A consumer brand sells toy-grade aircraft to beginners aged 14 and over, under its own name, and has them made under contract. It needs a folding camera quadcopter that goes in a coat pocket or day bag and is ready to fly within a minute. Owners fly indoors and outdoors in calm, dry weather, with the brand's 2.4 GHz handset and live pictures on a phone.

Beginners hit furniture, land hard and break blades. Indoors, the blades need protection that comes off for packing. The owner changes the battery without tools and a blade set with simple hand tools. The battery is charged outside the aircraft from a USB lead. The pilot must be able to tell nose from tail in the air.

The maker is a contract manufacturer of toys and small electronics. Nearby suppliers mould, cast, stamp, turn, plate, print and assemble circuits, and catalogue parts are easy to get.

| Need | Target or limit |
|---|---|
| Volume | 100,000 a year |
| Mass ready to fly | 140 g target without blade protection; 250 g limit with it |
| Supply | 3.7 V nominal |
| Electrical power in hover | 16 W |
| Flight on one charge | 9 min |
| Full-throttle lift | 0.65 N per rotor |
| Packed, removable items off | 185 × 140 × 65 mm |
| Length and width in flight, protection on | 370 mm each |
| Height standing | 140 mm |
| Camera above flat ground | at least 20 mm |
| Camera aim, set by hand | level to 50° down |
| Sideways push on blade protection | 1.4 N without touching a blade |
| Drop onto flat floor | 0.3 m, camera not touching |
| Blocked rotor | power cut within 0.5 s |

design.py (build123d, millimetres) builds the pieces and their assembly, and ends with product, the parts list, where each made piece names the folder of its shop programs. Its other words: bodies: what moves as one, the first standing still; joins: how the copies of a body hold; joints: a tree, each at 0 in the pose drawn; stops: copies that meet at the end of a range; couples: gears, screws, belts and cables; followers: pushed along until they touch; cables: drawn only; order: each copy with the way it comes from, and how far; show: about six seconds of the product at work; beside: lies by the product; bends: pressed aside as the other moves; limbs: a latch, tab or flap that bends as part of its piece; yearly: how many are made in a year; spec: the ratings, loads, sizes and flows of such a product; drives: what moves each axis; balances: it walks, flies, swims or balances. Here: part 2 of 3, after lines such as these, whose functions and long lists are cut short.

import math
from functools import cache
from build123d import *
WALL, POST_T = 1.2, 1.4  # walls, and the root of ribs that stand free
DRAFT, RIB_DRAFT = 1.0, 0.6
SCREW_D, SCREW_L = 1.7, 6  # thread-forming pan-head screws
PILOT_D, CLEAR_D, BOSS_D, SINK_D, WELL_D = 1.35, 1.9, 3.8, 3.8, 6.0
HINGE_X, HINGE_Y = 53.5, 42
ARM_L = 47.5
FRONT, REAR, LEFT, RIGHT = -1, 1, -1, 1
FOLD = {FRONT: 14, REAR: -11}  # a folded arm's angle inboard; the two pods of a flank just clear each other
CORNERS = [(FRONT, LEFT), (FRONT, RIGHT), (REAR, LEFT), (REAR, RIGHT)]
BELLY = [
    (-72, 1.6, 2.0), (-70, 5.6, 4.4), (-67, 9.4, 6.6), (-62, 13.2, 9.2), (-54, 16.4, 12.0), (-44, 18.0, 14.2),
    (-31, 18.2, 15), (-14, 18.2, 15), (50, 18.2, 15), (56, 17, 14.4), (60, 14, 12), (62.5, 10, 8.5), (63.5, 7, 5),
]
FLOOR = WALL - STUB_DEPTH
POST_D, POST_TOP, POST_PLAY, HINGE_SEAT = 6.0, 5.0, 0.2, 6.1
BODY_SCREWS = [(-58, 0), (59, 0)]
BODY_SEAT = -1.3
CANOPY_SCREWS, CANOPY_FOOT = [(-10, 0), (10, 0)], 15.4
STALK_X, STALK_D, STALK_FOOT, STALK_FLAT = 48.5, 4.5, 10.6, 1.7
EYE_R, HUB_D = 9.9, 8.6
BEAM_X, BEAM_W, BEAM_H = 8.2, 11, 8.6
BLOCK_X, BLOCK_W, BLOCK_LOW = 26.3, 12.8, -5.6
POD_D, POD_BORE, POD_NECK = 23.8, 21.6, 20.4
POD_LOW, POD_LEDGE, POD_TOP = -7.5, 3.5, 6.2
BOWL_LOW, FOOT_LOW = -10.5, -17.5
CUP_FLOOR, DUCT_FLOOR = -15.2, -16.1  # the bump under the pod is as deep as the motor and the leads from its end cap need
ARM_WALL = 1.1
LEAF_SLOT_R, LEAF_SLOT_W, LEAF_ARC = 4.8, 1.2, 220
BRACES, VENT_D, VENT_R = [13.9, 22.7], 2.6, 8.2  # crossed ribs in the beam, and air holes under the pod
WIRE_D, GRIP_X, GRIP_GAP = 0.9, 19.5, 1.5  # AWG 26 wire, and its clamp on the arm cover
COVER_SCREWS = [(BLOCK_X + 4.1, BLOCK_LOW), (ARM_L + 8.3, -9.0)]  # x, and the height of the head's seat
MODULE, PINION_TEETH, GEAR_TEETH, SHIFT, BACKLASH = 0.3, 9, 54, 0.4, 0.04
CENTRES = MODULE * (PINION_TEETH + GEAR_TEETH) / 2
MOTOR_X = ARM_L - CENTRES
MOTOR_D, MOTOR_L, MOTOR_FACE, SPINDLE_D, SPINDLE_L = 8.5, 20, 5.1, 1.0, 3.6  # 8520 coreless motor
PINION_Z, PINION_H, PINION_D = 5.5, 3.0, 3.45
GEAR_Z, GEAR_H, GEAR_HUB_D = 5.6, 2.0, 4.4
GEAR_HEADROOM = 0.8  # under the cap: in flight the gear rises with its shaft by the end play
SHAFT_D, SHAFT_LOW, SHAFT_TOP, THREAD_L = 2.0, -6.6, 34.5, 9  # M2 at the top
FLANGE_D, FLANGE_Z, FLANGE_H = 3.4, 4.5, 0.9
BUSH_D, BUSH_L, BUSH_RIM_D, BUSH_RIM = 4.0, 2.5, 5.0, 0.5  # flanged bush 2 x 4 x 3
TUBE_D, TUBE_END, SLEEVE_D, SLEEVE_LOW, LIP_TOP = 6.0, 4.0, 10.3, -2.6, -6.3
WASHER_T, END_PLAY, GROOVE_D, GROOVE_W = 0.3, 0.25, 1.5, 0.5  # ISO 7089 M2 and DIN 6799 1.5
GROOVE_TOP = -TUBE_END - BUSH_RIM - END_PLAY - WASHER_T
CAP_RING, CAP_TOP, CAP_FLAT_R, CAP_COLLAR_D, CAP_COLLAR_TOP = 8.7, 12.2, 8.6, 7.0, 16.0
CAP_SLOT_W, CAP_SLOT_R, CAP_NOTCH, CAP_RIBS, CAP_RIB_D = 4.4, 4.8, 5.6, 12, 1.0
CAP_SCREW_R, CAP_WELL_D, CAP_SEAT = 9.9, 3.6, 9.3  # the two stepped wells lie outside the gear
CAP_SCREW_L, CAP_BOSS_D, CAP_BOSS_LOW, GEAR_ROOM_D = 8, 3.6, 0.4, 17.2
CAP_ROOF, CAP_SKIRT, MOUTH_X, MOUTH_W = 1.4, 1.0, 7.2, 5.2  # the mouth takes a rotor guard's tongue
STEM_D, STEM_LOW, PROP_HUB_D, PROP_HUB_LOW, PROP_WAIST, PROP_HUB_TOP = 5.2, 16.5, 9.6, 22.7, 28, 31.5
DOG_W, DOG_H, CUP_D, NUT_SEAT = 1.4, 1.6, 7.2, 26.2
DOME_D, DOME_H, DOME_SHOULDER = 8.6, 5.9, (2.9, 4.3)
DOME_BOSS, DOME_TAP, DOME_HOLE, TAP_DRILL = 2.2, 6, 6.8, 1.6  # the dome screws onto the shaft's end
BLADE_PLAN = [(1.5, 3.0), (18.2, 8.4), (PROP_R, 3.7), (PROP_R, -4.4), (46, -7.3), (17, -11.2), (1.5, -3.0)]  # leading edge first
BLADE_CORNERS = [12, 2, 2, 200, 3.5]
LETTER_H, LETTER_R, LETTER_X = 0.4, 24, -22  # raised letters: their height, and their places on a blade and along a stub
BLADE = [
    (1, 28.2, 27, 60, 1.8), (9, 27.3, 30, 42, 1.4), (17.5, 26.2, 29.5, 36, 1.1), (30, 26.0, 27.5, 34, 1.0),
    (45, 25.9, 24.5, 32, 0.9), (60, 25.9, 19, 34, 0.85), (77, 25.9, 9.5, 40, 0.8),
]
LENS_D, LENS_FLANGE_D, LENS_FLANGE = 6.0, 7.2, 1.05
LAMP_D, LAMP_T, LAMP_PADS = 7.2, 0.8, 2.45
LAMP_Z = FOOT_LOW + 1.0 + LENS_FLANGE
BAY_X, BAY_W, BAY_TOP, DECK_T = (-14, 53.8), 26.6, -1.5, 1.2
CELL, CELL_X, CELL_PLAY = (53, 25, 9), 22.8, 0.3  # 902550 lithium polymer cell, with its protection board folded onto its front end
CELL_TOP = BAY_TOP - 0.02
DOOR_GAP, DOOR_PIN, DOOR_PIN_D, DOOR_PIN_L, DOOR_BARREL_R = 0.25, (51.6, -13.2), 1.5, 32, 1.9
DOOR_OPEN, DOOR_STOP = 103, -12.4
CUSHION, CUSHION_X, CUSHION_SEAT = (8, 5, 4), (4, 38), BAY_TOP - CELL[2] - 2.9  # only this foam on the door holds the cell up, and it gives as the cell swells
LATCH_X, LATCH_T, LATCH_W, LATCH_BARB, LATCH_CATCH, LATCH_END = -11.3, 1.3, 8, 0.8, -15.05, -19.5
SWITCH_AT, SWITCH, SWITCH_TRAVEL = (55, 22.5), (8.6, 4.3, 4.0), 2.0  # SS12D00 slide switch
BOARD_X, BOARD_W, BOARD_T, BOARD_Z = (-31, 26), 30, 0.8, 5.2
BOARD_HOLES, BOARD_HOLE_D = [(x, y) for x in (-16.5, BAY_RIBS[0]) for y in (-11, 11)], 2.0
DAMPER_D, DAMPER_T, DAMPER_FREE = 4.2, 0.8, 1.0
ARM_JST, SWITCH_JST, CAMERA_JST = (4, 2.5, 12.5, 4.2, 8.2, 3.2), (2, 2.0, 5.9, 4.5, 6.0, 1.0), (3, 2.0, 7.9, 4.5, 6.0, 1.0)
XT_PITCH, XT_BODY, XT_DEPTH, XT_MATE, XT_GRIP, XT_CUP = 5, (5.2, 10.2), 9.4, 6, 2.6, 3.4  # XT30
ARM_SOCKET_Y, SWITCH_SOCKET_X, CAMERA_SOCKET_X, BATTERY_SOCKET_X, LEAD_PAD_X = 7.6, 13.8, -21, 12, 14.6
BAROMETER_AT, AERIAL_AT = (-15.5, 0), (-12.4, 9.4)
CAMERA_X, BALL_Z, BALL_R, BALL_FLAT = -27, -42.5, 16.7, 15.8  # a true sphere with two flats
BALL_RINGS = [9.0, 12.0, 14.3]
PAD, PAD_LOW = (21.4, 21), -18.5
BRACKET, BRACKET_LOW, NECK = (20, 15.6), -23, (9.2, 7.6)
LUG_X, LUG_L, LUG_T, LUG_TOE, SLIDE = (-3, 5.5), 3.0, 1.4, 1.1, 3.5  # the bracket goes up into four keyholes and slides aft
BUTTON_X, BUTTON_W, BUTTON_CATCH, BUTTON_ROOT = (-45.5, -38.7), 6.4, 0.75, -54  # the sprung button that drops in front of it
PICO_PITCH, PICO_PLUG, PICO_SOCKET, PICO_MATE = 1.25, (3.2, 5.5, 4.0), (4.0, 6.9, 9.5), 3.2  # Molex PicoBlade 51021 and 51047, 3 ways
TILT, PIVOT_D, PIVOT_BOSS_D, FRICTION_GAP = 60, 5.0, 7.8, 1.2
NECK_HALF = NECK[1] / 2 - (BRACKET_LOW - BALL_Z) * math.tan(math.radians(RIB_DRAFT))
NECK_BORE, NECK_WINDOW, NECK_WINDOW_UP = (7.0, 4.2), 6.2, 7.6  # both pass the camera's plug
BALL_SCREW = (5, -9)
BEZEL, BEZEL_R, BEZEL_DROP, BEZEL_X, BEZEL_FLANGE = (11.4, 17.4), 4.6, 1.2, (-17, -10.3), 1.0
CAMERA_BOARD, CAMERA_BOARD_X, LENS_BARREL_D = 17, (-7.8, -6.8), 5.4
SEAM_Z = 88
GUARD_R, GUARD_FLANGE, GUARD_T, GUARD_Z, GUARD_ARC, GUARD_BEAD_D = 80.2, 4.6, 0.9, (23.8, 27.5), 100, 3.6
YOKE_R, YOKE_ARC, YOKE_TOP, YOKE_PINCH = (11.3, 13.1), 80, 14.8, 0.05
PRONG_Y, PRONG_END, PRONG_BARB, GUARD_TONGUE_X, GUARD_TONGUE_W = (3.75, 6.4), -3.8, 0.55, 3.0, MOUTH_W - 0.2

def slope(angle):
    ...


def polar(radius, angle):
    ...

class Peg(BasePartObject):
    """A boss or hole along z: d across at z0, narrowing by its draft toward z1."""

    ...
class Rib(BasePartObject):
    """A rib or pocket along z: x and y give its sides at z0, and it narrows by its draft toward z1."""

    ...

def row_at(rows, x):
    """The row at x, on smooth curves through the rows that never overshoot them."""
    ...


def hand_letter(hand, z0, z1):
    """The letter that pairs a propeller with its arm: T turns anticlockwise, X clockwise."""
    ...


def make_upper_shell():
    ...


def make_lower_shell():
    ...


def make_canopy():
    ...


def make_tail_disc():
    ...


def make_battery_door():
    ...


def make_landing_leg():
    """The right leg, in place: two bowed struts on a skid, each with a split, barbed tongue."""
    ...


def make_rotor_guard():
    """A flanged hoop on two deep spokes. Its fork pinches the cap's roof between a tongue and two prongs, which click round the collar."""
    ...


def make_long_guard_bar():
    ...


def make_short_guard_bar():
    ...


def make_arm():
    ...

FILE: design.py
def make_arm_cover():
    low, plate, cup_d = -BEAM_H / 2, BLOCK_LOW + ARM_WALL, BLOCK_W - 2.2
    bowl_floor, lip_r = BOWL_LOW + ARM_WALL, POD_BORE / 2 - 0.1
    with BuildPart() as cover:
        # bowl and foot under the pod
        with BuildSketch(Plane.XZ):
            with BuildLine():
                Polyline((6.3, BOWL_LOW), (POD_D / 2 - 0.9, BOWL_LOW), (POD_D / 2, POD_LOW), (lip_r, POD_LOW), (lip_r, LIP_TOP), (0, LIP_TOP), (0, FOOT_LOW), (4.3, FOOT_LOW))
                ThreePointArc((4.3, FOOT_LOW), (5.8, -14.4), (6.3, BOWL_LOW))
            make_face()
        bowl = revolve(axis=Axis.Z, mode=Mode.PRIVATE)
        add(bowl.moved(Location((ARM_L, 0, 0))))
        Rib((MOTOR_X - 4, MOTOR_X + 1.2), cup_d + 0.6, POD_LOW, 0, 0, mode=Mode.SUBTRACT)
        with Locations((COVER_SCREWS[1][0], 0)):
            Rib((-3, 4), BOSS_D + 0.4, POD_LOW, 0, 0, mode=Mode.SUBTRACT)
        # cup round the motor's tail, and the duct under it for the leads
        with Locations((MOTOR_X, 0)):
            Peg(cup_d, plate, CUP_FLOOR - 1)
        Rib((MOTOR_X - 2.1, ARM_L - 2), 7.6, bowl_floor - 0.5, DUCT_FLOOR - 1)
        # floor of the block and the beam, and the eye's lower ring
        Rib((BLOCK_X + ARM_WALL + 0.15, MOTOR_X), cup_d + 0.05, BLOCK_LOW, plate, 0)
        Rib((BLOCK_X + ARM_WALL + 0.15, BLOCK_X + 2.1), 5, plate, low + ARM_WALL, 0)
        Rib((5, BLOCK_X + 2.1), BEAM_W - 2 * ARM_WALL - 0.25, low, low + ARM_WALL, 0)
        Rib((BLOCK_X + ARM_WALL + 0.15, BLOCK_X + 2.1), BEAM_W - 2 * ARM_WALL - 0.25, plate, low, 0)
        with GridLocations(0, 6.3, 1, 2):  # gussets at the step
            Rib((BLOCK_X + 2, BLOCK_X + 3.6), 2.2, plate, low + ARM_WALL, 0)
        with GridLocations(0, 7.5, 1, 2):  # and two rails across it
            Rib((GRIP_X, BLOCK_X + 3.6), 1.0, low + ARM_WALL, low + ARM_WALL + 1.5)
        Peg(2 * EYE_R, low, low + ARM_WALL, 0)
        Peg(POST_D + POST_PLAY, low, 0, 0, mode=Mode.SUBTRACT)
        # two jaws clamp the wires before they cross the hinge
        for way in (-1, 1):
            Rib((GRIP_X - 1.2, GRIP_X + 1.2), (way * GRIP_GAP / 2, way * (GRIP_GAP / 2 + 1.2)), low + ARM_WALL, -0.3)
        # rooms
        Rib((MOTOR_X - 0.1, ARM_L), 12, POD_LOW, 0, 0, mode=Mode.SUBTRACT)
        with Locations((MOTOR_X, 0)):
            Peg(MOTOR_D + 0.4, plate, CUP_FLOOR, mode=Mode.SUBTRACT)
        with Locations((ARM_L, 0)):
            Peg(2 * lip_r - 2, LIP_TOP, bowl_floor, 2, mode=Mode.SUBTRACT)
            Peg(10.4, bowl_floor, -13.4, 4, mode=Mode.SUBTRACT)
            Peg(9.8, -13.4, FOOT_LOW + 1, 21, mode=Mode.SUBTRACT)
            Peg(LENS_D, FOOT_LOW + 1, FOOT_LOW, 0, mode=Mode.SUBTRACT)
            # the rotor's wash enters through the cap, passes the motor and leaves here
            with Locations(*(polar(VENT_R, way * angle) for way in (-1, 1) for angle in (55, 85, 115))):
                Peg(VENT_D, bowl_floor, BOWL_LOW, 0, mode=Mode.SUBTRACT)
        Rib((MOTOR_X - 1, ARM_L - 2), 5.4, bowl_floor, DUCT_FLOOR, mode=Mode.SUBTRACT)
        with Locations((COVER_SCREWS[1][0], 0)):
            Peg(WELL_D - 0.6, bowl_floor - 0.3, POD_LOW, 0)
            Peg(SINK_D - 0.2, BOWL_LOW, COVER_SCREWS[1][1], 0, mode=Mode.SUBTRACT)
        with Locations(*((x, 0) for x, _ in COVER_SCREWS)):
            Peg(CLEAR_D, BOWL_LOW, plate, 0, mode=Mode.SUBTRACT)
    return cover.part


def cap_openings():
    """Four slots, two screw wells, and the mouth for a rotor guard's tongue."""
    with BuildPart() as openings:
        with BuildSketch(Plane.XY.offset(CAP_RING)):
            with PolarLocations(CAP_SLOT_R + 5, 4, 45):
                SlotOverall(10, CAP_SLOT_W)
        extrude(amount=4, taper=-DRAFT)
        with PolarLocations(CAP_SCREW_R, 2, 90):
            Peg(CAP_WELL_D, CAP_SEAT, CAP_TOP + 1, -DRAFT)
            Rib((0, 4), CAP_WELL_D - 0.1, CAP_SEAT, CAP_TOP + 1, -DRAFT)
        Rib((MOUTH_X, POD_D), MOUTH_W, CAP_RING, CAP_TOP + 1, -RIB_DRAFT)
    return openings.part


def make_pod_cap():
    rim, neck, skirt = POD_D / 2 - 0.15, POD_NECK / 2 - 0.05, POD_TOP - CAP_SKIRT
    with BuildPart() as cap:
        with BuildSketch(Plane.XZ):
            bore = GEAR_HUB_D / 2 + 0.3
            Polygon((neck - 0.9, skirt), (neck - 0.2, skirt), (neck, skirt + 0.3), (neck, POD_TOP), (rim, POD_TOP), (rim - 0.05, CAP_RING), (rim - 0.6, CAP_RING),
                    (CAP_FLAT_R, CAP_TOP), (CAP_COLLAR_D / 2, CAP_TOP), (CAP_COLLAR_D / 2 - 0.08, CAP_COLLAR_TOP), (bore, CAP_COLLAR_TOP),
                    (bore + 0.06, CAP_TOP - CAP_ROOF), (CAP_FLAT_R - 0.9, CAP_TOP - CAP_ROOF), (neck - 0.95, CAP_RING), align=None)
        revolve(axis=Axis.Z)
        with PolarLocations(CAP_COLLAR_D / 2 - 0.25, CAP_RIBS, 180 / CAP_RIBS):  # ribs round the collar
            Peg(CAP_RIB_D, CAP_TOP - 0.2, CAP_COLLAR_TOP - 0.3)
        # a boss under each well, clear of the gear; the skirt is cut away there, and keys on the pod's bosses
        with PolarLocations(CAP_SCREW_R, 2, 90):
            Rib((-2.8, -0.8), CAP_WELL_D + 2, CAP_TOP - CAP_ROOF + 0.1, POD_TOP)
            Rib((-1, 0.4), CAP_WELL_D + 1.9, CAP_SEAT, POD_TOP)
            Peg(CAP_WELL_D - 0.2, CAP_RING - 0.5, CAP_SEAT, 0)
            Peg(CAP_BOSS_D + 0.15, skirt, POD_TOP, 0, mode=Mode.SUBTRACT)
            Peg(CLEAR_D, POD_TOP, CAP_SEAT, 0, mode=Mode.SUBTRACT)
        Peg(GEAR_ROOM_D, skirt, GEAR_Z + GEAR_H + GEAR_HEADROOM, 0, mode=Mode.SUBTRACT)
        add(cap_openings(), mode=Mode.SUBTRACT)
        with BuildSketch(Plane.XY.offset(POD_TOP - 2)):  # notch over the pinion
            with Locations((-CENTRES - 3, 0)):
                SlotCenterToCenter(7, CAP_NOTCH)
        extrude(amount=CAP_TOP - POD_TOP + 3, taper=-RIB_DRAFT, mode=Mode.SUBTRACT)
    return cap.part


def make_gear_carrier():
    with BuildPart() as carrier:
        top = POD_LEDGE - 0.03
        Peg(TUBE_D, top, -TUBE_END)
        Peg(TUBE_D - 0.2, top, TUBE_END, 0)
        with Locations((-CENTRES, 0)):
            Peg(SLEEVE_D + 0.1, top, SLEEVE_LOW)
        Rib((-CENTRES, 0), 2.4, top, SLEEVE_LOW + 0.2)
        with PolarLocations(0, 2, -45, 180):  # wings that centre it in the pod
            Rib((2.2, POD_BORE / 2 - 0.17), 1.3, top, LIP_TOP)
            Rib((0, 3.4), 2, LIP_TOP, -TUBE_END, mode=Mode.SUBTRACT)
        with Locations((-CENTRES, 0)):
            Peg(MOTOR_D + 0.1, top, SLEEVE_LOW, 0, mode=Mode.SUBTRACT)
            with PolarLocations(MOTOR_D / 2 + 0.3, 3, 60):  # crush ribs, 0.2 tight on the motor
                Peg(0.8, top, SLEEVE_LOW, 0)
            Peg(MOTOR_D + 0.35, SLEEVE_LOW, SLEEVE_LOW + 0.4, 30, mode=Mode.SUBTRACT)
        Peg(SHAFT_D + 1, TUBE_END, -TUBE_END, 0, mode=Mode.SUBTRACT)
        for way in (1, -1):
            Peg(BUSH_D - 0.08, way * TUBE_END, way * (TUBE_END - BUSH_L - 0.1), 0, mode=Mode.SUBTRACT)
            Peg(BUSH_D + 0.3, way * TUBE_END, way * (TUBE_END - 0.35), 30, mode=Mode.SUBTRACT)
    return carrier.part


def teeth(count, shift, tip_d):
    """The outline of a 20 degree involute spur gear, with a tooth on +x."""
    pitch, angle = MODULE * count / 2, math.radians(20)
    base, root, tip = pitch * math.cos(angle), pitch - MODULE * (1.25 - shift), tip_d / 2
    involute = lambda a: math.tan(a) - a
    at_base = (MODULE * (math.pi / 2 + 2 * shift * math.tan(angle)) - BACKLASH) / (2 * pitch) + involute(angle)
    half = lambda r: math.degrees(at_base - involute(math.acos(min(base / r, 1))))
    start = max(root, base)
    radii = [start, start + 0.4 * (tip - start), tip]
    with BuildSketch() as gear:
        with BuildLine():
            for k in range(count):
                mid, step = 360 * k / count, 360 / count
                for way in (-1, 1):
                    ThreePointArc(*(polar(r, mid + way * half(r)) for r in radii))
                    if root < start:
                        Line(polar(root, mid + way * half(start)), polar(start, mid + way * half(start)))
                CenterArc((0, 0), tip, mid - half(tip), 2 * half(tip))
                CenterArc((0, 0), root, mid + half(start), step - 2 * half(start))
        make_face()
    return gear.sketch


def make_main_gear():
    web = (GEAR_Z + 0.5, GEAR_Z + GEAR_H - 0.5)
    outline = teeth(GEAR_TEETH, -SHIFT, MODULE * (GEAR_TEETH + 2 - 2 * SHIFT))
    with BuildPart() as gear:
        extrude(outline.moved(Location((0, 0, GEAR_Z))), amount=GEAR_H, dir=(0, 0, 1))
        Peg(13, GEAR_Z, web[0], 5, mode=Mode.SUBTRACT)
        Peg(13, GEAR_Z + GEAR_H, web[1], 5, mode=Mode.SUBTRACT)
        with PolarLocations(4.4, 4, 45):
            Peg(2.6, *web, 0, mode=Mode.SUBTRACT)
        Peg(GEAR_HUB_D, web[0], FLANGE_Z + FLANGE_H, 0)
        Peg(GEAR_HUB_D + 0.1, web[0], STEM_LOW)
        Rib(6, DOG_W + 0.06, STEM_LOW, STEM_LOW - DOG_H - 0.2, 0, mode=Mode.SUBTRACT)  # the slot that drives the propeller
        Peg(SHAFT_D - 0.06, FLANGE_Z, GEAR_Z + 4, 0, mode=Mode.SUBTRACT)
        Peg(SHAFT_D + 0.06, GEAR_Z + 4, STEM_LOW, 0, mode=Mode.SUBTRACT)
        Peg(SHAFT_D + 0.4, FLANGE_Z + FLANGE_H, FLANGE_Z + FLANGE_H + 0.45, 30, mode=Mode.SUBTRACT)
    return gear.part


def make_pinion():
    outline = teeth(PINION_TEETH, SHIFT, PINION_D)
    with BuildPart() as pinion:
        extrude(outline, amount=PINION_H, dir=(0, 0, 1))
        Peg(SPINDLE_D - 0.02, 0, PINION_H, 0, mode=Mode.SUBTRACT)
    return pinion.part


def make_rotor_shaft():
    with BuildPart() as shaft:
        Peg(SHAFT_D, SHAFT_LOW, SHAFT_TOP, 0)
        chamfer(shaft.edges().filter_by(GeomType.CIRCLE), 0.25)
        Peg(FLANGE_D, FLANGE_Z, FLANGE_Z + FLANGE_H, 0)
        Peg(SHAFT_D, GROOVE_TOP, GROOVE_TOP - GROOVE_W, 0, mode=Mode.SUBTRACT)
        Peg(GROOVE_D, GROOVE_TOP, GROOVE_TOP - GROOVE_W, 0)
    return shaft.part


def make_lamp_lens():
    with BuildPart() as lens:
        Peg(LENS_FLANGE_D, LAMP_Z, LAMP_Z - LENS_FLANGE, 0)
        Peg(LENS_D - 0.1, LAMP_Z - LENS_FLANGE, FOOT_LOW - 0.5, 0)
        fillet(lens.faces().sort_by(Axis.Z)[0].edges(), 0.5)
        Peg(LENS_D - 2.1, LAMP_Z, FOOT_LOW + 0.6, 2, mode=Mode.SUBTRACT)
    return lens.part


def make_lamp_board():
    with BuildPart() as board:
        Peg(LAMP_D, 0, LAMP_T, 0)
    return board.part


# ---------------------------------------------------------------- rotor


def blade_sheet(hand, under=None, width=14):
    """The cambered, twisted sheet that a blade is cut from; with under, all that lies between its middle and that height."""
    sections = []
    for r in range(BLADE[0][0], BLADE[-1][0] + 1, 4):
        _, high, pitch, camber, thick = row_at(BLADE, r)
        tilt = slope(pitch)
        bend, upright = (1 + tilt**2) ** 1.5 / (2 * camber), thick * math.hypot(1, tilt) / 2

        def curve(lift):
            z = lambda s: high + lift + tilt * s - bend * s * s
            return [(r, -hand * width, z(-width)), (r, 0, high + lift + bend * width**2), (r, hand * width, z(width))]

        top = curve(0 if under else upright)
        low = [(x, y, under) for x, y, _ in top[::-1]] if under else curve(-upright)[::-1]
        sections.append(Wire([Edge.make_bezier(*top), Edge.make_line(top[-1], low[0]), Edge.make_bezier(*low), Edge.make_line(low[-1], top[0])]))
    return Solid.make_loft(sections)


def propeller(hand):
    """hand 1 turns anticlockwise seen from above, -1 clockwise."""
    with BuildPart() as letter:  # raised on the blade's back
        add(Pos(LETTER_R, 0) * hand_letter(hand, 20, 32))
        add(blade_sheet(hand).moved(Location((0, 0, LETTER_H))), mode=Mode.INTERSECT)
    with BuildPart() as blade:
        with BuildSketch(Plane.XY.offset(10)) as plan:
            Polygon(*((r, hand * s) for r, s in BLADE_PLAN[::-hand]), align=None)
            for (r, s), radius in zip(BLADE_PLAN[1:], BLADE_CORNERS):
                fillet(plan.vertices().sort_by_distance((r, hand * s, 0))[0], radius)
        extrude(amount=30)
        add(blade_sheet(hand), mode=Mode.INTERSECT)
        add(letter.part)
    with BuildPart() as prop:
        Peg(PROP_HUB_D, PROP_WAIST, PROP_HUB_TOP, 1.5)
        Peg(PROP_HUB_D, PROP_WAIST, PROP_HUB_LOW, 1.5)
        fillet(prop.faces().sort_by(Axis.Z)[0].edges(), 0.8)
        Peg(STEM_D + 0.1, PROP_HUB_LOW, STEM_LOW, 1.2)
        with PolarLocations(0, 2):
            add(blade.part)
        Peg(CUP_D, PROP_HUB_TOP, PROP_HUB_LOW + WALL, 1.5, mode=Mode.SUBTRACT)
        Peg(4.6, PROP_HUB_LOW + 0.5, NUT_SEAT, 1.2)
        Rib(GEAR_HUB_D - 0.3, DOG_W, STEM_LOW, STEM_LOW - DOG_H, 0)  # two dogs for the gear's slot
        for mouth in (NUT_SEAT, STEM_LOW - DOG_H):
            Peg(SHAFT_D + 0.04, PROP_HUB_LOW + WALL / 2, mouth, -0.7, mode=Mode.SUBTRACT)
    return prop.part


def make_propeller_ccw():
    return propeller(1)


def make_propeller_cw():
    return propeller(-1)


def make_hub_dome():
    with BuildPart() as dome:
        with BuildSketch(Plane.XZ):
            with BuildLine():
                flank = TangentArc((DOME_D / 2, 0), DOME_SHOULDER, tangent=(-0.03, 1))
                TangentArc(DOME_SHOULDER, (0.3, DOME_H), tangent=flank % 1)
                Polyline((DOME_D / 2, 0), (3.3, 0), (2.8, 2.4), (2.05, 2.4), (1.95, -DOME_BOSS), (0, -DOME_BOSS), (0, DOME_H), (0.3, DOME_H))
            make_face()
        revolve(axis=Axis.Z)
        Peg(TAP_DRILL, -DOME_BOSS, DOME_HOLE - DOME_BOSS, 0, mode=Mode.SUBTRACT)
        Peg(SHAFT_D, -DOME_BOSS, DOME_TAP - DOME_BOSS, 0, mode=Mode.SUBTRACT)  # M2; the plastic closes in behind the tap and grips the shaft
    return dome.part


# ---------------------------------------------------------------- camera


def make_camera_bracket():
    """A tray that slides onto the belly's pad, with a hollow neck that ends in the tilt hub."""
    floor, hub, face = BRACKET_LOW + WALL, NECK[0] / 2 - NECK[1] / 2 + NECK_HALF, BRACKET[1] / 2
    ledge, top = PAD_LOW + WALL + 0.05, PAD_LOW + WALL + LUG_T
    with BuildPart() as lugs:  # a square toe on each side, with a lead-in at its aft end
        for side in (LEFT, RIGHT):
            Rib(LUG_L + 0.1, (side * (face - LUG_T - 0.05), side * (face - 0.4)), floor, PAD_LOW)
            Rib(LUG_L, (side * (face - LUG_T), side * face), PAD_LOW, top, 0)
            with BuildSketch(Plane.XZ.offset(-side * face)):
                Polygon((-LUG_L / 2, ledge), (LUG_L / 2 - 0.7, ledge), (LUG_L / 2, ledge + 0.35), (LUG_L / 2, top), (-LUG_L / 2, top), align=None)
            extrude(amount=-side * LUG_TOE)
    with BuildPart() as bracket:
        with BuildSketch(Plane.XY.offset(PAD_LOW)):
            RectangleRounded(*BRACKET, 2.6)
        extrude(amount=BRACKET_LOW - PAD_LOW, taper=2)
        fillet(bracket.faces().sort_by(Axis.Z)[0].edges(), 1.4)
        Rib((BUTTON_X[1] - CAMERA_X, 0), BUTTON_W, PAD_LOW, PAD_LOW - 1.5, 0)  # the lip that the button locks
        Rib(*NECK, BRACKET_LOW, BALL_Z)
        with BuildSketch(Plane.XZ):
            with Locations((0, BALL_Z)):
                Circle(hub)
                Rectangle(2 * hub, hub, align=(Align.CENTER, Align.MIN), mode=Mode.SUBTRACT)
        extrude(amount=NECK_HALF, both=True)
        with BuildSketch(Plane.XY.offset(PAD_LOW)):
            RectangleRounded(BRACKET[0] - 2 * WALL, BRACKET[1] - 2 * WALL, 1.4)
        extrude(amount=floor - PAD_LOW, taper=2, mode=Mode.SUBTRACT)
        Rib(*NECK_BORE, floor, BALL_Z + NECK_WINDOW_UP - NECK_WINDOW / 2, mode=Mode.SUBTRACT)
        with Locations(*((x, 0) for x in LUG_X)):
            add(lugs.part)
        # the pivot's bore, and the window by which the camera's plug enters the neck
        with Locations(Plane.XZ * Location((0, BALL_Z))):
            Peg(PIVOT_D + 0.15, -6, 6, 0, mode=Mode.SUBTRACT)
        with Locations(Plane.XZ * Location((0, BALL_Z + NECK_WINDOW_UP))):
            Rib(NECK_WINDOW, NECK_WINDOW, 0, -6, 0, mode=Mode.SUBTRACT)
    return bracket.part


def ball_openings(side):
    """The neck's slot, whose ends stop the tilt, and the bezel's opening."""
    up = -side
    with BuildPart() as openings:
        with BuildSketch():
            edge = NECK[0] / 2 - (BRACKET_LOW - BALL_Z - BALL_R) * slope(RIB_DRAFT) + 0.03
            behind = Vector(polar(edge, -TILT))
            corners = [(-edge, 0), (0, -edge), tuple(behind)[:2], tuple(behind + Vector(polar(22, 90 - TILT)))[:2], (12, 22), (-edge, 22)]
            Polygon(*((x, up * high) for x, high in corners[::up]), align=None)
        extrude(amount=NECK[1] / 2 + 0.2)
        with BuildSketch(Plane.YZ.offset(-20)):
            with Locations((-up * BEZEL_DROP, 0)):
                RectangleRounded(BEZEL[1] + 0.15, BEZEL[0] + 0.15, BEZEL_R)
        extrude(amount=12)
    return openings.part


def ball_half(side):
    """Half of the camera's ball, on its seam, with z outward; the ball's top lies toward y = -side."""
    up, inner = -side, BALL_R - WALL
    at = lambda x, high: (x, up * high)
    with BuildPart() as room:
        Sphere(inner, rotation=(0, 0, 20))
        Rib(40, 40, BALL_FLAT - WALL, 20, 0, mode=Mode.SUBTRACT)
    with BuildPart() as inside:
        if side == LEFT:
            Peg(PIVOT_BOSS_D, BALL_R, NECK_HALF + 0.04)
        else:
            Peg(PIVOT_BOSS_D + 0.2, BALL_R, NECK_HALF + FRICTION_GAP - 0.04)
        with Locations(at(*BALL_SCREW)):
            Peg(BOSS_D + 0.2 if side == LEFT else WELL_D + 0.1, BALL_R, 0)
        for high in (-4.5, 2.6):  # ribs, slotted for the bezel's flange and the camera's board
            with Locations(at(0, high)):
                Rib((-14, CAMERA_BOARD_X[1] + 1.2), WALL, BALL_R, BEZEL[0] / 2 + 0.1)
        Rib((BEZEL_X[1] - BEZEL_FLANGE - 0.05, BEZEL_X[1] + 0.05), 20, 0, BEZEL[0] / 2 + 1.1, 0, mode=Mode.SUBTRACT)
        Rib((CAMERA_BOARD_X[0] - 0.05, CAMERA_BOARD_X[1] + 0.05), 20, 0, CAMERA_BOARD / 2 + 0.1, 0, mode=Mode.SUBTRACT)
        Rib(40, 40, BALL_FLAT - WALL / 2, 20, 0, mode=Mode.SUBTRACT)
        Sphere(BALL_R - WALL / 2, rotation=(0, 0, 20), mode=Mode.INTERSECT)
    with BuildPart() as half:
        with BuildSketch(Plane.XZ):
            Circle(BALL_R)
            Rectangle(BALL_R, BALL_FLAT, align=Align.MIN, mode=Mode.INTERSECT)
            with Locations(*((math.sqrt(BALL_R**2 - z**2) - 0.3, z - 0.1) for z in BALL_RINGS)):
                Rectangle(2, 2, align=Align.MIN, mode=Mode.SUBTRACT)
        revolve(axis=Axis.Z)
        add(room.part, mode=Mode.SUBTRACT)
        add(ball_openings(side), mode=Mode.SUBTRACT)
        add(inside.part)
        if side == LEFT:
            Peg(PIVOT_D, NECK_HALF + 0.1, 0.04 - NECK_HALF - FRICTION_GAP, 0.5)
            Peg(PILOT_D, -6, 2.4, 0, mode=Mode.SUBTRACT)
            Peg(SINK_D + 0.2, BALL_FLAT, NECK_HALF + WALL, mode=Mode.SUBTRACT)
            with Locations(at(*BALL_SCREW)):
                Peg(PILOT_D, 0, 8, 0, mode=Mode.SUBTRACT)
        else:
            for place, seat in (((0, 0), NECK_HALF + FRICTION_GAP + WALL), (at(*BALL_SCREW), WALL)):
                with Locations(place):
                    Peg(SINK_D + 0.2, BALL_FLAT, seat, mode=Mode.SUBTRACT)
                    Peg(CLEAR_D, BALL_FLAT, 0, 0, mode=Mode.SUBTRACT)
    return half.part


def make_ball_left():
    return ball_half(LEFT)


def make_ball_right():
    return ball_half(RIGHT)


def make_lens_bezel():
    """On its flange, with z forward and y up."""
    depth, (w, h) = BEZEL_X[1] - BEZEL_X[0], BEZEL
    with BuildPart() as bezel:
        with BuildSketch():
            RectangleRounded(w + 1.9, h + 1.0, BEZEL_R + 0.9)
        extrude(amount=BEZEL_FLANGE)
        with BuildSketch(Plane.XY.offset(BEZEL_FLANGE)):
            RectangleRounded(w, h, BEZEL_R)
        extrude(amount=depth - BEZEL_FLANGE, taper=DRAFT)
        chamfer(bezel.faces().sort_by(Axis.Z)[-1].edges(), 0.8)
        with BuildSketch(Plane.XY.offset(depth)):
            RectangleRounded(w - 3.2, h - 3.6, BEZEL_R - 1.6)
        extrude(amount=-0.5, mode=Mode.SUBTRACT)
        with BuildSketch():
            RectangleRounded(w - 2.1, h - 2.1, BEZEL_R - 1.05)
        extrude(amount=depth - 1.6, taper=DRAFT, mode=Mode.SUBTRACT)
        with Locations((0, BEZEL_R - h / 2)):  # five notches in the rim, under the lens
            with PolarLocations(BEZEL_R, 5, -138, 120):
                Rib(2.6, 0.7, depth, depth - 0.45, 5, mode=Mode.SUBTRACT)
        with Locations((0, BEZEL_DROP)):
            Peg(LENS_BARREL_D + 0.15, 0, depth, 0, mode=Mode.SUBTRACT)
    return bezel.part


# ---------------------------------------------------------------- flight board


def make_flight_board():
    with BuildPart() as board:
        with BuildSketch():
            with Locations((sum(BOARD_X) / 2, 0)):
                RectangleRounded(BOARD_X[1] - BOARD_X[0], BOARD_W, 1.5)
            with Locations(*BOARD_HOLES):
                Circle(BOARD_HOLE_D / 2, mode=Mode.SUBTRACT)
        extrude(amount=BOARD_T)
    return board.part


# ---------------------------------------------------------------- bought parts


def make_screw(length=SCREW_L):
    """TAPPING 1.7, with a cross recess."""
    with BuildPart() as screw:
        with BuildSketch(Plane.XZ):
            with BuildLine():
                Polyline((1.1, 1.41), (0, 1.41), (0, -length), (0.15, -length), (SCREW_D / 2, 1.36 - length), (SCREW_D / 2, 0), (1.6, 0), (1.6, 0.75))
                TangentArc((1.6, 0.75), (1.1, 1.41), tangent=(0, 1))
            make_face()
        revolve(axis=Axis.Z)
        with PolarLocations(0, 2, 0, 180):
            Rib(1.7, 0.4, 1.41, 0.7, 0, mode=Mode.SUBTRACT)
    return screw.part


def make_nut():
    """ISO 10511 M2, with a nylon insert."""
    with BuildPart() as nut:
        with BuildSketch():
            RegularPolygon(2, 6, major_radius=False)
        extrude(amount=1.6)
        Peg(3.8, 1.6, 2.2, 26)
        Peg(SHAFT_D, 0, 2.2, 0, mode=Mode.SUBTRACT)
    return nut.part


def make_motor():
    with BuildPart() as motor:
        Peg(MOTOR_D, 0, -MOTOR_L, 0)
        chamfer(motor.edges().filter_by(GeomType.CIRCLE), 0.3)
        Peg(SPINDLE_D + 0.04, 0, -6, 0, mode=Mode.SUBTRACT)
    return motor.part


def make_motor_spindle():
    with BuildPart() as spindle:
        Peg(SPINDLE_D, -6, SPINDLE_L, 0)
        chamfer(spindle.edges().filter_by(GeomType.CIRCLE), 0.1)
    return spindle.part


def make_bush():
    with BuildPart() as bush:
        Peg(BUSH_D, 0, -BUSH_L, 0)
        chamfer(bush.faces().sort_by(Axis.Z)[0].edges(), 0.2)
        Peg(BUSH_RIM_D, 0, BUSH_RIM, 0)
        Peg(SHAFT_D + 0.04, BUSH_RIM, -BUSH_L, 0, mode=Mode.SUBTRACT)
    return bush.part


def make_washer():
    """ISO 7089 M2."""
    with BuildPart() as washer:
        Peg(5, 0, WASHER_T, 0)
        Peg(2.2, 0, WASHER_T, 0, mode=Mode.SUBTRACT)
    return washer.part


def make_clip():
    """DIN 6799 1.5, open toward +x."""
    with BuildPart() as clip:
        with BuildSketch():
            Circle(2)
            Circle(GROOVE_D / 2, mode=Mode.SUBTRACT)
            Polygon((0, -0.64), (0.6, -0.64), (2.2, -0.9), (2.2, 0.9), (0.6, 0.64), (0, 0.64), align=None, mode=Mode.SUBTRACT)
        extrude(amount=0.4)
    return clip.part


def make_door_pin():
    """Its knurled end, which bites 0.2 into one ear, is drawn smooth"""
    with BuildPart() as pin:
        Peg(DOOR_PIN_D, 0, DOOR_PIN_L, 0)
        chamfer(pin.edges().filter_by(GeomType.CIRCLE), 0.15)
    return pin.part


def make_cushion():
    with BuildPart() as cushion:
        Rib(CUSHION[0], CUSHION[1], 0, CUSHION[2], 0)
    return cushion.part


def make_friction_ring():
    """O-ring 5 x 1.5, squeezed by a fifth."""
    with BuildPart() as ring:
        Torus(PIVOT_D / 2 + 0.75, 0.75)
    return ring.part


def make_damper():
    with BuildPart() as damper:
        Peg(DAMPER_D, 0, DAMPER_FREE, 0)
        Peg(SCREW_D + 0.05, 0, DAMPER_FREE, 0, mode=Mode.SUBTRACT)
    return damper.part


def make_foam():
    with BuildPart() as foam:
        Rib(5, 5, 0, 3, 0)
        Rib(3.2, 3.2, 0, 1.6, 0, mode=Mode.SUBTRACT)
    return foam.part


def make_battery():
    with BuildPart() as battery:
        Box(*CELL)
        fillet(battery.edges().filter_by(Axis.X), 2)
    return battery.part


def make_switch():
    with BuildPart() as switch:
        Rib(SWITCH[0], SWITCH[1], 0, SWITCH[2], 0)
        Rib(SWITCH_TRAVEL + 3, 2.1, 0.4, 1.6, 0, mode=Mode.SUBTRACT)
        Rib(SWITCH_TRAVEL + 1.7, 1.6, 0, 0.4, 0, mode=Mode.SUBTRACT)
        with GridLocations(2, 0, 3, 1):
            Rib(0.5, 0.6, SWITCH[2], SWITCH[2] + 2.5, 0)
    return switch.part


def make_switch_knob():
    with BuildPart() as knob:
        Rib(1.5, 1.5, -3, 0.5, 0)
        Rib(2.96, 2, 0.44, 1.56, 0)
    return knob.part


def housing(ways, pitch, width, across, deep, keyed_from):
    """A JST socket with its mouth at +z, its row along y and its key slot at -x; its pins are left out"""
    with BuildPart() as socket:
        Rib(across, width, 0, deep, 0)
        Rib(across - 1.2, width - 1.1, keyed_from, deep, 0, mode=Mode.SUBTRACT)
        Rib((-across, 0), (ways - 1) * pitch + 0.5, keyed_from, deep, 0, mode=Mode.SUBTRACT)
    return socket.part


def mate(ways, pitch, width, across, deep, keyed_from):
    """The plug of that socket, where it sits."""
    with BuildPart() as plug:
        Rib(across - 1.18, width - 1.08, keyed_from, deep, 0)
        Rib((-across / 2, 0), (ways - 1) * pitch + 0.4, keyed_from, deep, 0)
        Rib(across - 0.4, width - 0.1, deep, deep + 1.8, 0)
    return plug.part


def make_belly_plug():
    """Its wires leave at z = 0; a rib at each end keys it."""
    with BuildPart() as plug:
        Rib(PICO_PLUG[0], PICO_PLUG[1] - 1.2, 0, PICO_PLUG[2], 0)
        Rib((0, PICO_PLUG[0] / 2), PICO_PLUG[1], 0, PICO_PLUG[2], 0)
        Rib(*PICO_PLUG[:2], 0, PICO_PLUG[2] - PICO_MATE, 0)
    return plug.part


def make_belly_socket():
    """Where it sits on that plug, with room behind its mouth for three crimped contacts."""
    mouth = PICO_PLUG[2] - PICO_MATE
    with BuildPart() as socket:
        Rib(*PICO_SOCKET[:2], mouth, mouth + PICO_SOCKET[2], 0)
        Rib(PICO_PLUG[0] - 0.02, PICO_PLUG[1] - 1.22, mouth, PICO_PLUG[2], 0, mode=Mode.SUBTRACT)
        Rib((0, PICO_PLUG[0] / 2 - 0.01), PICO_PLUG[1] - 0.02, mouth, PICO_PLUG[2], 0, mode=Mode.SUBTRACT)
    return socket.part


def xt_body(inset, z0, z1):
    """An XT30 housing's section, bevelled at its minus pole."""
    with BuildPart() as body:
        with BuildSketch(Plane.XY.offset(z0)) as section:
            Rectangle(XT_BODY[0] - 2 * inset, XT_BODY[1] - 2 * inset)
            chamfer(section.vertices().group_by(Axis.Y)[0], 1.4 - 0.6 * inset)
        extrude(amount=z1 - z0)
    return body.part


def make_battery_socket():
    with BuildPart() as socket:
        add(xt_body(0, 0, XT_DEPTH))
        add(xt_body(0.7, XT_DEPTH - XT_MATE, XT_DEPTH), mode=Mode.SUBTRACT)
        with GridLocations(0, XT_PITCH, 1, 2):  # solder cups in their sleeves
            Peg(2.4, 0, -XT_CUP, 0)
    return socket.part


def make_battery_plug():
    with BuildPart() as plug:
        add(xt_body(0.69, XT_DEPTH - XT_MATE, XT_DEPTH))
        add(xt_body(0, XT_DEPTH, XT_DEPTH + XT_GRIP))
        with GridLocations(0, XT_PITCH, 1, 2):
            Peg(2.4, XT_DEPTH + XT_GRIP, XT_DEPTH + XT_GRIP + XT_CUP, 0)
    return plug.part


def make_camera_module():
    """About the ball's centre, with z forward and y up."""
    face, rear, lens = -CAMERA_BOARD_X[0], -CAMERA_BOARD_X[1], -BEZEL_X[0] - 0.2
    with BuildPart() as module:
        Rib(CAMERA_BOARD, CAMERA_BOARD, rear, face, 0)
        Rib(8, 8, face, face + 3.6, 0)
        Rib((-3, 5), (-6.5, 4), rear, rear - 1.2, 0)
        Peg(LENS_BARREL_D, face + 3, lens, 0)
        Peg(LENS_BARREL_D - 1.4, lens, lens - 0.7, 55, mode=Mode.SUBTRACT)
    return module.part

# ---------------------------------------------------------------- places

BODY = Location((0, 0, SEAM_Z))
UNDER = Location((0, 0, 0), (180, 0, 0))
BALL = BODY * Location((CAMERA_X, 0, BALL_Z))
EYE = BALL * Location(Plane((0, 0, 0), x_dir=(0, -1, 0), z_dir=(-1, 0, 0)))
BOARD_TOP = BOARD_Z + BOARD_T


def heading(end, side):
    """The direction of a folded arm."""
    return -side * FOLD[end] if end == FRONT else 180 + side * FOLD[end]


def up(z, x=0.0, turn=0.0):
    return Location((x, 0, z), (0, 0, turn))


def lying(x, y, end):
    """A side-entry socket on the board's top, with its mouth at the front or rear edge."""
    across, deep = ARM_JST[3:5]
    return BODY * Location(Plane((x - end * deep, y, BOARD_TOP + across / 2), x_dir=(0, 0, -1), z_dir=(end, 0, 0)))


ARMS = [BODY * Location((end * HINGE_X, side * HINGE_Y, 0), (0, 0, heading(end, side))) for end, side in CORNERS]
PODS = [arm * up(0, ARM_L) for arm in ARMS]
ROTORS = [pod * up(0, 0, -heading(end, side)) for pod, (end, side) in zip(PODS, CORNERS)]
PINIONS = [arm * up(0, MOTOR_X, 180 / PINION_TEETH + heading(end, side) * GEAR_TEETH / PINION_TEETH) for arm, (end, side) in zip(ARMS, CORNERS)]
HANDS = [end * side for end, side in CORNERS]  # 1: anticlockwise from above
ARM_SOCKETS = [lying(BOARD_X[end > 0], side * ARM_SOCKET_Y, end) for end, side in CORNERS]
SWITCH_SOCKET = BODY * up(BOARD_TOP, SWITCH_SOCKET_X)
CAMERA_SOCKET = BODY * up(BOARD_Z, CAMERA_SOCKET_X) * UNDER
BATTERY_SOCKET = BODY * Location(Plane((BATTERY_SOCKET_X, 0, CELL_TOP + XT_BODY[0] / 2), x_dir=(0, 0, 1), z_dir=(-1, 0, 0)))
BELLY_SOCKET = BODY * up(BRACKET_LOW + WALL, CAMERA_X)
CLIPS = [pod * up(GROOVE_TOP - 0.4, 0, 225) for pod in PODS]
GUARD_LEAN = math.degrees(math.atan2(GUARD_Z[1] - YOKE_TOP, polar(GUARD_R, GUARD_ARC / 2)[0] - PRONG_END))
GUARDS = [Location((x, 132, 0), (0, -GUARD_LEAN, 0)) * up(YOKE_TOP, -PRONG_END) * UNDER for x in (40, 58, -64, -46)]
LONG_BARS, SHORT_BARS = ([Location((41, y, 0)) for y in rows] for rows in ((204, 212), (220, 228)))
SWITCH_PLACE = BODY * Location((*SWITCH_AT, FLOOR))
BALL_HALF = {side: BALL * Location((0, 0, 0), (-90 * side, 0, 0)) for side in (LEFT, RIGHT)}

if __name__ == "__main__":
    arm, arm_cover, pod_cap, carrier = make_arm(), make_arm_cover(), make_pod_cap(), make_gear_carrier()
    motor, spindle, pinion, gear = make_motor(), make_motor_spindle(), make_pinion(), make_main_gear()
    shaft, bush, washer, clip, nut, dome = make_rotor_shaft(), make_bush(), make_washer(), make_clip(), make_nut(), make_hub_dome()
    leg, guard, cushion = make_landing_leg(), make_rotor_guard(), make_cushion()
    long_bar, short_bar = make_long_guard_bar(), make_short_guard_bar()
    ccw, cw, lens, lamp = make_propeller_ccw(), make_propeller_cw(), make_lamp_lens(), make_lamp_board()
    screw, cap_screw, damper, arm_socket, arm_plug = make_screw(), make_screw(CAP_SCREW_L), make_damper(), housing(*ARM_JST), mate(*ARM_JST)
    assembly = Compound(children=[
        BODY * make_lower_shell(),  # Lower shell-1
        BODY * make_upper_shell(),  # Upper shell-1
        BODY * make_canopy(),  # Canopy-1
        BODY * make_tail_disc(),  # Tail disc-1
        BODY * make_battery_door(),  # Battery door-1
        BODY * Location((DOOR_PIN[0], DOOR_PIN_L / 2, DOOR_PIN[1]), (90, 0, 0)) * make_door_pin(),  # Door pin-1
        BODY * up(CELL_TOP - CELL[2] / 2, CELL_X) * make_battery(),  # Battery-1
        *[BODY * up(CUSHION_SEAT, x) * cushion for x in CUSHION_X],  # Cushion
        *[BODY * up(0, 0, turn) * leg for turn in (180, 0)],  # Landing leg
        *[place * guard for place in GUARDS],  # Rotor guard
        *[place * long_bar for place in LONG_BARS],  # Long guard bar
        *[place * short_bar for place in SHORT_BARS],  # Short guard bar
        SWITCH_PLACE * make_switch(),  # Switch-1
        SWITCH_PLACE * up(0, SWITCH_TRAVEL / 2) * make_switch_knob(),  # Switch knob-1
        BODY * up(BOARD_Z) * make_flight_board(),  # Flight board-1
        *[BODY * Location((x, y, BOARD_Z - DAMPER_T)) * damper for x, y in BOARD_HOLES],  # Damper
        *[BODY * Location((x, y, BOARD_TOP)) * screw for x, y in BOARD_HOLES],  # Board screw
        BODY * Location((*BAROMETER_AT, BOARD_TOP)) * make_foam(),  # Barometer foam-1
        *[place * arm_socket for place in ARM_SOCKETS],  # Arm socket
        *[place * arm_plug for place in ARM_SOCKETS],  # Arm plug
        SWITCH_SOCKET * housing(*SWITCH_JST),  # Switch socket-1
        SWITCH_SOCKET * mate(*SWITCH_JST),  # Switch plug-1
        CAMERA_SOCKET * housing(*CAMERA_JST),  # Camera socket-1
        CAMERA_SOCKET * mate(*CAMERA_JST),  # Camera plug-1
        BELLY_SOCKET * make_belly_socket(),  # Belly socket-1
        BELLY_SOCKET * make_belly_plug(),  # Belly plug-1
        BATTERY_SOCKET * make_battery_socket(),  # Battery socket-1
        BATTERY_SOCKET * make_battery_plug(),  # Battery plug-1
        *[place * up(HINGE_SEAT) * screw for place in ARMS],  # Hinge screw
        *[BODY * Location((x, y, BODY_SEAT)) * UNDER * screw for x, y in BODY_SCREWS],  # Shell screw
        *[BODY * Location((x, y, CANOPY_FOOT - WALL)) * UNDER * screw for x, y in CANOPY_SCREWS],  # Canopy screw
        BODY * up(STALK_FOOT - WALL, STALK_X) * UNDER * screw,  # Disc screw-1
        *[place * arm for place in ARMS],  # Arm
        *[place * arm_cover for place in ARMS],  # Arm cover
        *[place * up(z, x) * UNDER * screw for place in ARMS for x, z in COVER_SCREWS],  # Cover screw
        *[pod * pod_cap for pod in PODS],  # Pod cap
        *[pod * Location((0, side * CAP_SCREW_R, CAP_SEAT)) * cap_screw for pod in PODS for side in (LEFT, RIGHT)],  # Cap screw
        *[pod * carrier for pod in PODS],  # Gear carrier
        *[pod * up(TUBE_END) * bush for pod in PODS],  # Upper bush
        *[pod * up(-TUBE_END) * UNDER * bush for pod in PODS],  # Lower bush
        *[pod * lens for pod in PODS],  # Lamp lens
        *[pod * up(LAMP_Z + LAMP_T) * UNDER * lamp for pod in PODS[:2]],  # Front lamp board
        *[pod * up(LAMP_Z + LAMP_T) * UNDER * lamp for pod in PODS[2:]],  # Rear lamp board
        *[place * up(MOTOR_FACE, MOTOR_X) * motor for place in ARMS],  # Motor
        *[place * up(MOTOR_FACE) * spindle for place in PINIONS],  # Motor spindle
        *[place * up(PINION_Z) * pinion for place in PINIONS],  # Pinion
        *[rotor * gear for rotor in ROTORS],  # Main gear
        *[rotor * shaft for rotor in ROTORS],  # Rotor shaft
        *[rotor * up(GROOVE_TOP) * washer for rotor in ROTORS],  # Thrust washer
        *[place * clip for place in CLIPS],  # Shaft clip
        *[rotor * ccw for rotor, hand in zip(ROTORS, HANDS) if hand > 0],  # Propeller CCW
        *[rotor * cw for rotor, hand in zip(ROTORS, HANDS) if hand < 0],  # Propeller CW
        *[rotor * up(NUT_SEAT) * nut for rotor in ROTORS],  # Propeller nut
        *[rotor * up(PROP_HUB_TOP) * dome for rotor in ROTORS],  # Hub dome
        BODY * up(0, CAMERA_X) * make_camera_bracket(),  # Camera bracket-1
        BALL_HALF[LEFT] * make_ball_left(),  # Ball left-1
        BALL_HALF[RIGHT] * make_ball_right(),  # Ball right-1
        EYE * Location((0, -BEZEL_DROP, -BEZEL_X[1])) * make_lens_bezel(),  # Lens bezel-1
        EYE * make_camera_module(),  # Camera module-1
        BALL_HALF[RIGHT] * up(NECK_HALF + FRICTION_GAP / 2 - 0.02) * make_friction_ring(),  # Friction ring-1
        BALL_HALF[RIGHT] * up(NECK_HALF + FRICTION_GAP + WALL) * screw,  # Ball screw-1
        BALL_HALF[RIGHT] * Location((BALL_SCREW[0], -BALL_SCREW[1], WALL)) * screw,  # Ball screw-2
    ])

# ---------------------------------------------------------------- product


def made(name, material, finish):
    return {name: {"folder": name.lower().replace(" ", "_"), "material": material, "finish": finish}}


def unit(name, finish, material, grams):
    return {"bought": name, "finish": finish, "material": material, "grams": grams}


BLACK, YELLOW, BLUE = "#262628 plastic", "#ffc914 plastic", "#0a84d0 plastic"
MOTOR = "8520 coreless brushed motor 3.7 V, 12000 rpm/V, 0.45 ohm, 1.4 mN m at 30500 rpm and 1.9 A"
SLIDE_SWITCH = "SS12D00 slide switch 0.5 A"
OILED_BUSH = unit("sintered bronze flanged bush 2 x 4 x 3", "bronze", "sintered bronze", 0.2)
pieces = {
    **made("Lower shell", "ABS", BLACK), **made("Upper shell", "ABS", BLACK), **made("Canopy", "ABS", BLUE),
    **made("Tail disc", "ABS", BLACK), **made("Battery door", "ABS", BLACK),
    **made("Arm", "ABS", BLACK), **made("Arm cover", "ABS", BLACK), **made("Pod cap", "ABS", "chrome"),
    **made("Gear carrier", "PA6", "black plastic"), **made("Main gear", "acetal (POM)", "black plastic"),
    **made("Rotor shaft", "stainless steel 304", "stainless steel"), **made("Landing leg", "PP", BLACK), **made("Rotor guard", "PP", BLACK),
    **made("Long guard bar", "PP", BLACK), **made("Short guard bar", "PP", BLACK),
    **made("Propeller CCW", "PP", YELLOW), **made("Propeller CW", "PP", YELLOW), **made("Hub dome", "ABS", "#303032 plastic"),
    **made("Lamp lens", "PC", "clear"), **made("Front lamp board", "FR4", "green"), **made("Rear lamp board", "FR4", "green"),
    **made("Flight board", "FR4", "green"),
    **made("Camera bracket", "ABS", BLACK), **made("Ball left", "ABS", BLACK), **made("Ball right", "ABS", BLACK), **made("Lens bezel", "ABS", "chrome"),
    **{f"{use} screw": {"bought": f"TAPPING {SCREW_D}x{SCREW_L}", "finish": "blackened steel"} for use in ("Board", "Hinge", "Shell", "Canopy", "Disc", "Cover", "Ball")},
    "Cap screw": {"bought": f"TAPPING {SCREW_D}x{CAP_SCREW_L}", "finish": "blackened steel"},
    "Propeller nut": {"bought": "ISO10511 M2"},
    "Thrust washer": {"bought": "ISO7089 M2"}, "Shaft clip": {"bought": "DIN6799 1.5"},
    "Door pin": unit(f"knurled hinge pin {DOOR_PIN_D} x {DOOR_PIN_L}", "zinc steel", "steel", 0.44),
    "Pinion": unit(f"brass motor pinion, module 0.3, 9 teeth, profile shift +{SHIFT}, {PINION_D} across, for a 1 mm shaft", "brass", "brass", 0.13),
    "Cushion": unit("self-adhesive foam pad 8 x 5 x 4", "dark grey foam", "foam", 0.01),
    "Friction ring": {"bought": "ORING 5x1.5"},
    "Upper bush": OILED_BUSH, "Lower bush": OILED_BUSH,
    "Motor": unit(MOTOR, "nickel", "steel", 4.9), "Motor spindle": unit(MOTOR, "steel", "steel", 0.06),
    "Battery": unit("902550 lithium polymer battery 3.7 V 900 mAh 25C, 53 x 25 x 9 with its protection circuit and thermistor", "silver plastic", "lithium polymer", 23),
    "Switch": unit(SLIDE_SWITCH, "steel", "steel", 0.3), "Switch knob": unit(SLIDE_SWITCH, "black plastic", "acetal (POM)", 0.05),
    "Camera module": unit("720p Wi-Fi camera module 3.7 V 0.25 A with lens and chip aerial", "black plastic", "FR4", 2.5),
    "Damper": unit("silicone washer 1.75 x 4.2 x 1", "red rubber", "silicone", 0.01),
    "Barometer foam": unit("self-adhesive open-cell foam cap 5 x 5 x 3", "dark grey foam", "foam", 0.01),
    "Arm socket": unit("JST EH socket S4B-EH 3 A", "white plastic", "PA6", 0.3), "Arm plug": unit("JST EH plug EHR-4 3 A", "white plastic", "PA6", 0.2),
    "Switch socket": unit("JST PH socket B2B-PH-K", "white plastic", "PA6", 0.12), "Switch plug": unit("JST PH plug PHR-2", "white plastic", "PA6", 0.1),
    "Camera socket": unit("JST PH socket B3B-PH-K", "white plastic", "PA6", 0.15), "Camera plug": unit("JST PH plug PHR-3", "white plastic", "PA6", 0.15),
    "Belly socket": unit("Molex PicoBlade wire-to-wire socket 51047-0300", "white plastic", "PA6", 0.15),
    "Belly plug": unit("Molex PicoBlade plug 51021-0300", "white plastic", "PA6", 0.06),
    "Battery socket": unit("XT30U-M socket 15 A", "yellow plastic", "PA6", 0.8), "Battery plug": unit("XT30U-F plug 15 A", "yellow plastic", "PA6", 1.0),
}
pieces["Rotor shaft"]["threads"] = [{"male": True, "d": SHAFT_D, "pitch": 0.4, "from": [0, 0, SHAFT_TOP], "to": [0, 0, SHAFT_TOP - THREAD_L]}]
pieces["Hub dome"]["threads"] = [{"male": False, "d": SHAFT_D, "pitch": 0.4, "from": [0, 0, -DOME_BOSS], "to": [0, 0, DOME_TAP - DOME_BOSS]}]

NAMES = ["front left", "front right", "rear left", "rear right"]
UP, DOWN = [0, 0, 1], [0, 0, -1]
BEND = 3.05  # a wire's radius of bend, in diameters
PROPELLERS = [f"Propeller {'CCW' if hand > 0 else 'CW'}-{HANDS[:k + 1].count(hand)}" for k, hand in enumerate(HANDS)]
LAMPS = ["Front lamp board-1", "Front lamp board-2", "Rear lamp board-1", "Rear lamp board-2"]


def at(place, *point):
    return [round(v, 3) for v in (place * Location(point or (0, 0, 0))).position]


def each(name, count=4):
    return [f"{name}-{k + 1}" for k in range(count)]


def put(copies, way=None, travel=30):
    step = {"put": copies if isinstance(copies, list) else [copies]}
    return {**step, "from": way, "travel": travel} if way else step


def run(body, d, *legs):
    """A wire's way on one body through the corners of its legs (place, corners), each rounded to a bend that it bears."""
    points = [Vector(at(place, *p)) for place, corners in legs for p in corners]
    ways = [(b - a).normalized() for a, b in zip(points, points[1:])]
    through = [(points[0], ways[0])]
    for p, before, after in zip(points[1:], ways, ways[1:]):
        turn = before.get_angle(after)
        lead = max(BEND * d * slope(turn / 2), 0.3)
        apex = [(p + (after - before).normalized() * lead * slope(turn / 4), (before + after).normalized())] if turn > 40 else []
        through += [(p - before * lead, before), *apex, (p + after * lead, after)]
    return [[body, [round(v, 3) for v in p], [round(v, 3) for v in way]] for p, way in [*through, (points[-1], ways[-1])]]


def beside(corners, hand, lane, z):
    """One wire's corners in a level bundle, which is mirrored by hand; it keeps lane to the right of the middle."""
    points = [Vector(x, hand * y, z) for x, y in corners]
    rights = [(b - a).normalized().cross(Vector(UP)) for a, b in zip(points, points[1:])]
    return [tuple(p + (a + b) * lane / (1 + a.dot(b))) for p, a, b in zip(points, rights[:1] + rights, rights + rights[-1:])]


def wire(d, colour, **runs):
    """It hangs free between its run on a moving body and its run on the frame."""
    return {"d": d, "finish": f"{colour} plastic", "through": [point for body, legs in runs.items() for point in run(body, d, *legs)]}


def pin_of(plug, k, out=0.0):
    """Where wire k leaves its plug, and further out."""
    ways, pitch, _, _, deep, _ = plug
    return 0, (k - (ways - 1) / 2) * pitch, deep + 1.8 + out


bodies = {"frame": [], "door": ["Battery door-1", *each("Cushion", 2)], "switch knob": ["Switch knob-1"], "battery": ["Battery-1", "Battery plug-1", "Battery socket-1"],
          "camera": ["Ball left-1", "Ball right-1", "Lens bezel-1", "Camera module-1", "Friction ring-1", *each("Ball screw", 2)]}
joins = [["Door pin-1", "Lower shell-1", "press"], ["Camera bracket-1", "Lower shell-1", "snap"], ["Battery socket-1", "Battery-1", "rests"],
         ["Barometer foam-1", "Flight board-1", "glue"], ["Belly plug-1", "Camera bracket-1", "glue"],
         *([leg, "Lower shell-1", "snap"] for leg in each("Landing leg", 2)), *([pad, "Battery door-1", "glue"] for pad in each("Cushion", 2))]
joins += [[f"{use} plug-1", f"{use} socket-1", "press"] for use in ("Belly", "Battery")]
for use, count in (("Arm", 4), ("Switch", 1), ("Camera", 1)):
    for socket, plug in zip(each(f"{use} socket", count), each(f"{use} plug", count)):
        joins += [[socket, "Flight board-1", "solder"], [plug, socket, "press"]]
LATCH_OPEN = 5  # degrees
joints = [
    {"name": "camera tilt", "type": "hinge", "on": "frame", "moves": "camera", "at": at(BALL), "axis": [0, -1, 0], "range": [0, TILT],
     "holds_by": ["Friction ring-1", "Camera bracket-1"]},
    {"name": "door", "type": "hinge", "on": "frame", "moves": "door", "at": at(BODY, DOOR_PIN[0], 0, DOOR_PIN[1]), "axis": [0, -1, 0], "range": [0, DOOR_OPEN],
     "holds_by": ["door latch", "Battery door-1"], "after": {"door latch": LATCH_OPEN}},
    {"name": "battery", "type": "slide", "on": "frame", "moves": "battery", "at": at(BODY, CELL_X, 0, CELL_TOP), "axis": DOWN, "range": [0, 22], "comes_out": True,
     "holds_by": ["Cushion-1", "Battery-1"], "after": {"door latch": LATCH_OPEN, "door": DOOR_OPEN}},
    {"name": "power", "type": "slide", "on": "frame", "moves": "switch knob", "at": at(SWITCH_PLACE), "axis": [-1, 0, 0], "range": [0, SWITCH_TRAVEL], "holds_by": ["Switch knob-1", "Switch-1"]},
]
stops = [{"joint": "camera tilt", "at": angle, "between": ["Ball left-1", "Camera bracket-1"]} for angle in (0, TILT)]
stops += [{"joint": "door", "at": angle, "between": ["Battery door-1", "Lower shell-1"]} for angle in (0, DOOR_OPEN)]
limbs = [{"name": "door latch", "of": "Lower shell-1", "box": [[LATCH_X - LATCH_T - 0.7, -LATCH_W / 2 - 0.1, LATCH_END - 0.1], [LATCH_X + 1, LATCH_W / 2 + 0.1, BAY_TOP - 0.2]],
          "at": at(BODY, LATCH_X - LATCH_T / 2 - 0.3, 0, BAY_TOP - 0.2), "axis": [0, 1, 0], "range": [0, LATCH_OPEN]},
         {"name": "camera button", "of": "Lower shell-1", "box": [[BUTTON_ROOT + 0.2, -BUTTON_W / 2 - 0.3, PAD_LOW - 1], [BUTTON_X[1] + 0.3, BUTTON_W / 2 + 0.3, -10]],
          "at": at(BODY, BUTTON_ROOT + 0.2, 0, WALL / 2 - row_at(BELLY, BUTTON_ROOT)[2]), "axis": [0, -1, 0], "range": [0, 4.5]}]
followers, couples, drives, cables, arm_groups = [], [], [], [], []
# A detent's leaf bends from the ends of its slot, at 9 N/mm; as a limb it begins just clear of the hub
LEAF_ROOT, LEAF_FREE = polar(LEAF_SLOT_R, 180 - LEAF_ARC / 2)[0] + LEAF_SLOT_W / 2, HUB_D / 2 + 0.1
